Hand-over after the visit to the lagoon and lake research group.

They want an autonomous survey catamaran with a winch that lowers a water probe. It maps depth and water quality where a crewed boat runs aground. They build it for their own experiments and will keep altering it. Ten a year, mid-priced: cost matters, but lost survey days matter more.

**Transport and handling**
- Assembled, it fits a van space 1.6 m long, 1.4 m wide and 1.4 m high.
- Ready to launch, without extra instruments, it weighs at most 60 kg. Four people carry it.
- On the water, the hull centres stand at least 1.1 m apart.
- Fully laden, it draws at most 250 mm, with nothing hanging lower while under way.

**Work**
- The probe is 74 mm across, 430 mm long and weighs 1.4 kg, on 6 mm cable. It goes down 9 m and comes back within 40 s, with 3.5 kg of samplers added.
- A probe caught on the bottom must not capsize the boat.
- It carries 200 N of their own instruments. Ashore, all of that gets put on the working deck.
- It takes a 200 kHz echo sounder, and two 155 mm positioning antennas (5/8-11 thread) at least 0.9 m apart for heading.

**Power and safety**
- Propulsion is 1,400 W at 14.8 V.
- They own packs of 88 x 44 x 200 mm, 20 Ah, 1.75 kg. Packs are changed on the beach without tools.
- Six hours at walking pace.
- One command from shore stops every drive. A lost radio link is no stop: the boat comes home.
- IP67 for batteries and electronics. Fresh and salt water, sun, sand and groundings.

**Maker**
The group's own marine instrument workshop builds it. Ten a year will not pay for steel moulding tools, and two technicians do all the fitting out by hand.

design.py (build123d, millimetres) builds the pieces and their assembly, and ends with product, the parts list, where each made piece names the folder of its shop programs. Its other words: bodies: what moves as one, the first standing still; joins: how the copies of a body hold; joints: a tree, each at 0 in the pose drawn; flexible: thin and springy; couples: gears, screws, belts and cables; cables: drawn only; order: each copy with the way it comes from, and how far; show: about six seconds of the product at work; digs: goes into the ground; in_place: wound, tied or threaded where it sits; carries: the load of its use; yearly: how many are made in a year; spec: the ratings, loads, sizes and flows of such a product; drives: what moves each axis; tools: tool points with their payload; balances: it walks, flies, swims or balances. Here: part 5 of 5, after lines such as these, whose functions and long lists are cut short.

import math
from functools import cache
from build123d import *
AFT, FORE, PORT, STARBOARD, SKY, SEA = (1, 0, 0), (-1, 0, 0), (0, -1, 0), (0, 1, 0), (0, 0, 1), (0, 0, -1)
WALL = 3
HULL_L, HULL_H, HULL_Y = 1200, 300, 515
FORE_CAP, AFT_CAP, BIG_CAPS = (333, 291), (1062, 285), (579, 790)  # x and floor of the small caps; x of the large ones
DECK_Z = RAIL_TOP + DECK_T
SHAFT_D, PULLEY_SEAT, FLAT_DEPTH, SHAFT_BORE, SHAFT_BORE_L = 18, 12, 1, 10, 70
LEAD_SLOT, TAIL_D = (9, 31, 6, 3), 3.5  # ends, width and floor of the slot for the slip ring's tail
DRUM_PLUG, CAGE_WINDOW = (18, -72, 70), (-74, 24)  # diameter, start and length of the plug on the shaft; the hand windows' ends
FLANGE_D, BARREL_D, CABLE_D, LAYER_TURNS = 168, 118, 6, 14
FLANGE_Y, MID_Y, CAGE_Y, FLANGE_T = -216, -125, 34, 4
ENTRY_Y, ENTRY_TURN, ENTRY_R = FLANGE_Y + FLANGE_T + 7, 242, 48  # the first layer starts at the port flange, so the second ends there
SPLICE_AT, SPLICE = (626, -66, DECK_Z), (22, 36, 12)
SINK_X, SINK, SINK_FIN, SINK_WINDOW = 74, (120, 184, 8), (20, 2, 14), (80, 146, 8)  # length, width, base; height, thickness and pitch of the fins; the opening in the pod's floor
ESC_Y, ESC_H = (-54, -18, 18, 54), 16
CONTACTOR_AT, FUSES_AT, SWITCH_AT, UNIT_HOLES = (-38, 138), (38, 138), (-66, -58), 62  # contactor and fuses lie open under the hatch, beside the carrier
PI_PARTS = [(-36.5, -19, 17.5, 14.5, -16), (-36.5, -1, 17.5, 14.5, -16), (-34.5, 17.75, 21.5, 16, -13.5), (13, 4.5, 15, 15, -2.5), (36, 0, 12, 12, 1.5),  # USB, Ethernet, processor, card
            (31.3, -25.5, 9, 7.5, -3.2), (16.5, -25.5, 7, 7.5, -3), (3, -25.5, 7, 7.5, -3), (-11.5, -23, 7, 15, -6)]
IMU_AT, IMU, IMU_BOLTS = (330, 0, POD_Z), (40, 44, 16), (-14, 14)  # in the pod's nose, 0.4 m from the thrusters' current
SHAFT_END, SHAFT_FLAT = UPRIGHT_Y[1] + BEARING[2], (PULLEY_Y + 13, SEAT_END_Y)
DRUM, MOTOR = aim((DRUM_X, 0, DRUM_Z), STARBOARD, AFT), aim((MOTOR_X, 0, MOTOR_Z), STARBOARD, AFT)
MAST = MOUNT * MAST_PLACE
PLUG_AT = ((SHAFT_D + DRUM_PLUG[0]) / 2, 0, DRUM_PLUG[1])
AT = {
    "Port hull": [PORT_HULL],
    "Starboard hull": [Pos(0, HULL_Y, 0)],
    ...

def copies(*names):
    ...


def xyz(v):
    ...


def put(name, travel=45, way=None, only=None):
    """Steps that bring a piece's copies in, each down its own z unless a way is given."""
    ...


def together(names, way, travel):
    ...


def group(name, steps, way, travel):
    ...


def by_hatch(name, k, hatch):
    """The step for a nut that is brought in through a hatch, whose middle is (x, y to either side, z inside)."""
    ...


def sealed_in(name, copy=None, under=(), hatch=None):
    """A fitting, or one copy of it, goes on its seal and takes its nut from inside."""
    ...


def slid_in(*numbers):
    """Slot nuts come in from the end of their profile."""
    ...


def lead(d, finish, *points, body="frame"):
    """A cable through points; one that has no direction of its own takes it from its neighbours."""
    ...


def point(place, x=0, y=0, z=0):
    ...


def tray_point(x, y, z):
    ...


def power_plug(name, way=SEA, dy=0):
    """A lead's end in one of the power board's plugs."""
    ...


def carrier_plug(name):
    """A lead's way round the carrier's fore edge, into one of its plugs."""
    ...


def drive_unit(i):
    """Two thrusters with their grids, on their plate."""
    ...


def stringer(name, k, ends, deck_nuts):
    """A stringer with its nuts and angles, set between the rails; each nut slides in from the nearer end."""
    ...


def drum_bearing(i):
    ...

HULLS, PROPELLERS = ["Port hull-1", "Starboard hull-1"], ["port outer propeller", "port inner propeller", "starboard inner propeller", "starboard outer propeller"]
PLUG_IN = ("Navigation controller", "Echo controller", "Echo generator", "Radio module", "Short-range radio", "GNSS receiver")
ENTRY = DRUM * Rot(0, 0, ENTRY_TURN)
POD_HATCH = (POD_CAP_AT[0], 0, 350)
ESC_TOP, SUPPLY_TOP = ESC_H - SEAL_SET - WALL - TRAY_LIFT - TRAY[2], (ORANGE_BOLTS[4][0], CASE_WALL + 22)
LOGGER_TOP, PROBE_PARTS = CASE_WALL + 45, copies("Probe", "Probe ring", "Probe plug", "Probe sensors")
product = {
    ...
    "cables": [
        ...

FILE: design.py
        lead(4, "black plastic", (AT["Camera"][0] * Pos(0, 0, -45)).position, (330, 0, 400), (480, -30, 345), tray_point(SWITCH_AT[0] - 25, SWITCH_AT[1] + 18, 14)),
        lead(4, "red plastic", (point(AT["Main switch"][0], z=-30), SEA), (960, 20, 392), (880, 84, 374), (tray_point(122, 90, 48), FORE), (tray_point(-16, 88, 48), FORE), power_plug("switch")),
        lead(8, "red plastic", tray_point(CONTACTOR_AT[0] + 24, CONTACTOR_AT[1], 20), tray_point(FUSES_AT[0] - 25, FUSES_AT[1], 20)),
        lead(4, "red plastic", (tray_point(CONTACTOR_AT[0] + 16, CONTACTOR_AT[1] - 22, 32), PORT), tray_point(-12, 76, 38), power_plug("battery", dy=-2)),
        lead(4, "black plastic", (tray_point(FUSES_AT[0] - 22, FUSES_AT[1] - 22, 20), PORT), tray_point(4, 80, 34), power_plug("battery", dy=2)),
        lead(2.5, "blue plastic", (tray_point(CONTACTOR_AT[0] + 6, CONTACTOR_AT[1] - 22, 36), PORT), tray_point(-18, 60, 42), power_plug("coil")),
        lead(3, "yellow plastic", power_plug("radio", SKY), tray_point(-14, -10, 40), (tray_point(SWITCH_AT[0] + 16, SWITCH_AT[1] + 20, 20), SEA)),
        lead(3, "red plastic", power_plug("network", SKY), tray_point(-98, 10, 44), (tray_point(SWITCH_AT[0] - 16, SWITCH_AT[1] + 20, 20), SEA)),
        *[lead(4, finish, (tray_point(FUSES_AT[0] + 20 - 8 * k, FUSES_AT[1] - 22, z), PORT), (tray_point(FUSES_AT[0] + 20 - 6 * k, y + 24, z), PORT), (tray_point(SINK_X - 16, y + dy, ESC_TOP), SEA))
          for k, y in enumerate(ESC_Y[::-1]) for z, dy, finish in ((22, -4, "red plastic"), (14, 4, "black plastic"))],
        *[lead(2.5, "white plastic", (tray_point(SINK_X + 4, y + 9, ESC_TOP), SKY), tray_point(118, y + 9, 40), tray_point(143, y + 6, 52), tray_point(138, y, 76), (tray_point(123, y, 66), SEA)) for y in ESC_Y],
        lead(5, "red plastic", power_plug("carrier", SKY), tray_point(-124, 56, 42), *carrier_plug("supply")),
        lead(3, "white plastic", power_plug("run", SKY), tray_point(-104, -18, 40), *carrier_plug("run")),
        lead(3, "white plastic", (point(IMU_AT, IMU[0] / 2, 0, WALL + 8), AFT), (420, -14, 320), (520, -40, 336), *carrier_plug("inertial")),
        lead(4, "blue plastic", (tray_point(SWITCH_AT[0] - 12, SWITCH_AT[1] - 32, 12), PORT), tray_point(-92, -128, 30), tray_point(-104, -132, 58), (point(AT["Computer"][0], PI_PARTS[2][0] - PI_PARTS[2][2] / 2, PI_PARTS[2][1], 11), STARBOARD)),
        lead(CABLE_D, "#3a3d42 plastic", (point(ENTRY, ENTRY_R, -36, ENTRY_Y), Plane(ENTRY).y_dir), point(ENTRY, 42, -2, ENTRY_Y + 6), point(ENTRY, 22, 22, ENTRY_Y + 32),
             (point(DRUM, 24, 0, MID_Y), STARBOARD), (point(DRUM, *PLUG_AT), STARBOARD), body="drum"),
        lead(TAIL_D, "black plastic", (point(AT["Drum plug"][0], z=DRUM_PLUG[2]), STARBOARD), point(DRUM, SHAFT_D / 2, 0, LEAD_SLOT[0] + 8), (point(DRUM, z=LEAD_SLOT[1] + 5), STARBOARD), point(DRUM, z=SHAFT_END), body="drum"),
        lead(2, "black plastic", point(SPLICE_AT, 6, -26, 10), (648, -95, 797), (683, -95, 874)),
        lead(2, "black plastic", (1306, -95, 497), (1340, -105, 494), (1364, -120, 449), (1340, -130, 376)),
        lead(5, "#2f7d6c plastic", (1101, -104, 560), (1098, -135, 505), (1104, -125, 440), (1136, -100, 384), (1163, -80, 358), (1146, -62, 372)),
    ],
    "order": [
        *together(HULLS, SKY, 50),
        *put("Small neck"), *put("Large neck"), *put("Insert M6"), *put("Insert M4"), *put("Cleat"), *put("Cleat screw"),
        *sealed_in("Vent plug", hatch=(BIG_CAPS[1], HULL_Y, 220)), *sealed_in("Conduit fitting", hatch=(AFT_CAP[0], HULL_Y, 220)),
        *drive_unit(0), *drive_unit(1), *put("Plate washer", 25), *put("Plate screw", 25),
        *put("Fore beam", way=SKY), *put("Aft beam", way=SKY), *slid_in(0, 1, 2, 3, 16, 17, 18, 19),
        *put("Beam washer", only=range(8)), *put("Beam screw", only=range(8)), {"put": copies("Tape"), "in_place": "wound"},
        *group("pod", [*put("Pod"), *put("Pod neck"), *put("Pod insert M6"), *put("Pod insert M5", 20), *put("Blanking screw"),
                       *[step for name in ("Pod gland", "Thruster plug", "Hull plug", "Pod vent", "Main switch", "Camera") for step in sealed_in(name, hatch=POD_HATCH)],
                       by_hatch("Inertial unit", 0, POD_HATCH), *put("Seal M4", only=[4, 5]), *put("Inertial screw"),
                       *put("Sink gasket", way=SEA), *group("sink", [*put("Heat sink"), *put("Speed controller"), *put("Unit screw", only=range(6, 14))], SEA, 45), *put("Sink washer"), *put("Sink screw"),
                       *group("sounder", [*put("Sounder bracket"), *put("Echo transducer", way=SEA), *put("Transducer nut")], SEA, 30), *put("Sounder screw", 20)], SKY, 160),
        *put("Beam washer", only=range(8, 12)), *put("Beam screw", only=range(8, 12)), *put("Tray spacer"),
        {"put": copies("Port conduit", "Starboard conduit"), "in_place": "threaded"},  # bent into place, and pushed into the fittings' claws
        *group("tray", [*put("Tray"), *put("Contactor"), *put("Fuse block"), *put("Network switch"), *put("Unit screw", 60, only=range(6)), *put("Short standoff"), *put("Long standoff"),
                        *put("Power board", 60), *put("Power board screw")], SKY, 200),
        *put("Seal M5", only=range(14, 18)), *put("Tray screw"), *put("Tray nut"),
        *group("carrier", [*put("Carrier board"), *put("Computer pillar"), *put("Computer screw", only=range(4)), *put("Computer"), *put("Computer screw", only=range(4, 8)), *[step for name in PLUG_IN for step in put(name)]], SKY, 140),
        *put("Carrier screw", 20),
        *put("Pod seal"), *put("Pod cap"),
        *put("Battery well", 240), *put("Well screw"), *put("Well liner", 220),
        *[step for k, strap in enumerate(copies("Pack strap")) for step in group(f"pack {k + 1}", [*put("Battery pack", only=[k]), {"put": [strap], "in_place": "tied"}], SKY, 240)],
        *put("Pack pad"), *put("Small seal"), *put("Large seal"), *put("Fore cap"), *put("Large cap"),
        *[step for k in range(2) for step in group(f"aft cap {k + 1}", put("Aft cap", only=[k]) + sealed_in("Cap gland", k), SKY, 45)],
        *put("Post"), *slid_in(8, 9, 10, 11, 12, 13, 14, 15), *put("Corner bracket", only=range(4)), *put("Bracket screw", 14, only=[0, 1, 2, 3, 8, 9, 10, 11]),
        *put("Rail", way=SKY), *slid_in(*range(4, 8), *range(20, 24), *range(27, 33), *range(24, 27)), *put("Corner bracket", 20, only=range(4, 8)), *put("Bracket screw", 60, only=[4, 5, 6, 7, 12, 13, 14, 15]),
        *[step for k, (short, long) in enumerate((([0], []), ([3, 2], [4]), ([1], []))) for step in stringer("Short stringer", k, [3 * k], short) + stringer("Long stringer", k, [3 * k + 1, 3 * k + 2], long)],
        *put("Rail screw", 20),
        *[{"put": [name], "path": [xyz(Plane(place).z_dir * 10), [0, 0, 60]]} for name, place in zip(copies("End cap"), AT["End cap"])], *put("Stringer cap"),
        *[step for k in range(2) for step in group(f"stalk {k + 1}", put("Disc bracket", only=[k]) + put("Stalk", only=[k]) + put("Stalk washer", 50, only=[k]) + put("Stalk screw", 70, only=[k]), SKY, 40)],
        *put("Disc washer"), *put("Disc screw"), *put("Disc antenna"),
        *put("Rack angle"), *put("Rack screw"), *put("Rack bar"), *put("Bar washer"), *put("Bar screw"), *put("Bar nut", 15),
        *put("Mast mount"), *put("Mount screw", 20), *put("Mast"), *put("Mast screw"), *put("Mast nut", 15), *put("Mast clamp", 70), *put("Clamp screw"),
        *together(copies("Antenna ferrule", "Rod antenna"), Plane(MAST).z_dir, 55), *put("Radio", 20, -Plane(MAST).z_dir),
        *group("deck", [*put("Deck"), *put("Winch plate"), *put("Angle"), *put("Angle screw"), *put("Angle nut"), *put("Fairlead"), *put("Fairlead screw"), *put("Fairlead nut"),
                        *group("bed", [*put("Motor bed"), *put("Bed insert"), *put("Guide strip"), *put("Strip screw")], SKY, 40), *put("Bed screw"),
                        *put("Seal M5", way=SKY, only=range(6)), *put("Orange case"), *put("Orange handle", way=FORE), *sealed_in("Winch plug"), *sealed_in("Winch button"), *sealed_in("Stop gland"),
                        *sealed_in("Aerial gland"), *sealed_in("Charge socket"), *put("Winch controller", 110), *put("Winch battery", 110), *put("Probe supply", 110), *put("Seal M5", only=range(6, 12)), *put("Case screw", only=range(6)), *put("Case nut", 110, only=range(6))], SKY, 40),
        *put("Deck screw", 20), *put("Edge screw"), *put("Winch plate screw"),
        *group("winch", [*group("drum", [*put("Spool"), *put("Cage", 60), *put("Cage screw", 120), *put("Drum flange", way=PORT), *put("Flange screw")], SKY, 10), *put("Drum shaft", 460, PORT), *put("Drum pin", 50),
                         *drum_bearing(0), *drum_bearing(1), *put("Rubber coupling", 20), *together(copies("Slip ring", "Slip ring rotor"), STARBOARD, 30), *put("Slip ring screw"),
                         {"put": ["Wound cable-1"], "in_place": "wound"}, *put("Drum plug", 90, Plane(DRUM * Rot(0, 0, 45)).x_dir), {"put": copies("Plug tie", "Flange tie"), "in_place": "tied"},
                         *put("Bearing shield", 100, PORT), *put("Pulley spacer", 80, PORT), *put("Drum pulley", way=PORT), *put("Shaft washer"), *put("Shaft screw"), *put("Drum set screw", 20), *put("Spacer set screw", 20)], SKY, 60),
        *put("Dowel screw"), *put("Upright washer", 12), *put("Upright screw"), *put("Upright nut", 12),
        *group("motor", [*put("Motor housing"), *together(copies("Gear motor", "Brake and encoder", "Motor shaft"), STARBOARD, 150), *put("Motor screw"), *put("Motor pulley", way=PORT), *put("Motor set screw", 20)], SKY, 40),
        *put("Belt plate", way=PORT), *put("Belt plate screw"), *put("Belt plate nut", 15),
        {"put": ["Belt-1"], "in_place": "wound"},  # laid over the pulleys while the housing is still loose
        *put("Slide washer"), *put("Lug screw"), *put("Foot screw", 20), *put("Tension screw", 25), *put("Belt cover", way=PORT), *put("Belt cover screw", 20), *put("Lead splice"),
        *together(PROBE_PARTS, FORE, 260),
        *group("orange lid", [*together(copies("Orange lid", "Hinge pin"), SKY, 45), *sealed_in("Air sensor"), *sealed_in("Whip antenna"), *sealed_in("Case valve"),
                              *put("Shield ring", 60), *put("Sensor shield", 70), *put("Shield screw", 28), *put("Seal M4", only=range(4)), *put("Shield nut")], SKY, 40),
        *put("Orange latch", 25, FORE), *put("Spare cable"), {"put": ["Coil tie-1"], "in_place": "tied"},
        *group("black case", [*put("Black case"), *put("Black handle", way=AFT), *sealed_in("Logger gland"), *sealed_in("Elbow plug"),
                              *put("Logger", 110), *put("Seal M5", only=[12, 13]), *put("Case screw", only=[6, 7]), *put("Case nut", 110, only=[6, 7]),
                              *group("black lid", [*put("Black lid"), *sealed_in("Dome antenna", under=put("Ground plate") + put("Wide gasket", only=[2])), *sealed_in("Puck antenna")], SKY, 45),
                              *[step for k, way in enumerate((PORT, STARBOARD)) for name in ("Black latch", "Latch slide") for step in put(name, 25, way, [k])]], SKY, 30),
        {"put": copies("Strap"), "in_place": "tied"}, *put("Strap buckle", 20, AFT),
    ],
    "show": [
        {"move": {name: 1440 * (-1) ** k for k, name in enumerate(PROPELLERS)}, "seconds": 1.5, "steady": True},
        {"move": {name: (2160 if k < 2 else 720) * (-1) ** k for k, name in enumerate(PROPELLERS)}, "seconds": 1, "steady": True},
        {"move": {"drum": 360}, "seconds": 2}, {"move": {"drum": 0}, "seconds": 2},
    ],
    # The 200 N that are left of the 40 kg payload are stowed low, on the crossbeams to both sides of the pod; afloat, no more than 50 N of them go on the deck.
    # So laden, the boat has a righting moment of 58 N m by the bow and 30 by the stern, and 18 left with 74 N on the line.
    "carries": [{"on": ["Fore beam-1"], "newtons": 60}, {"on": ["Aft beam-1"], "newtons": 90}, {"on": ["Deck-1"], "newtons": 50}],
    "spec": {"grams": 45400, "volts": 14.8, "watts": 1400, "ip": 67, "loads": [{"on": "Deck-1", "newtons": 200, "way": list(SEA), "at": [623, -115, DECK_Z]}]},  # ashore, the deck bears all of it
}
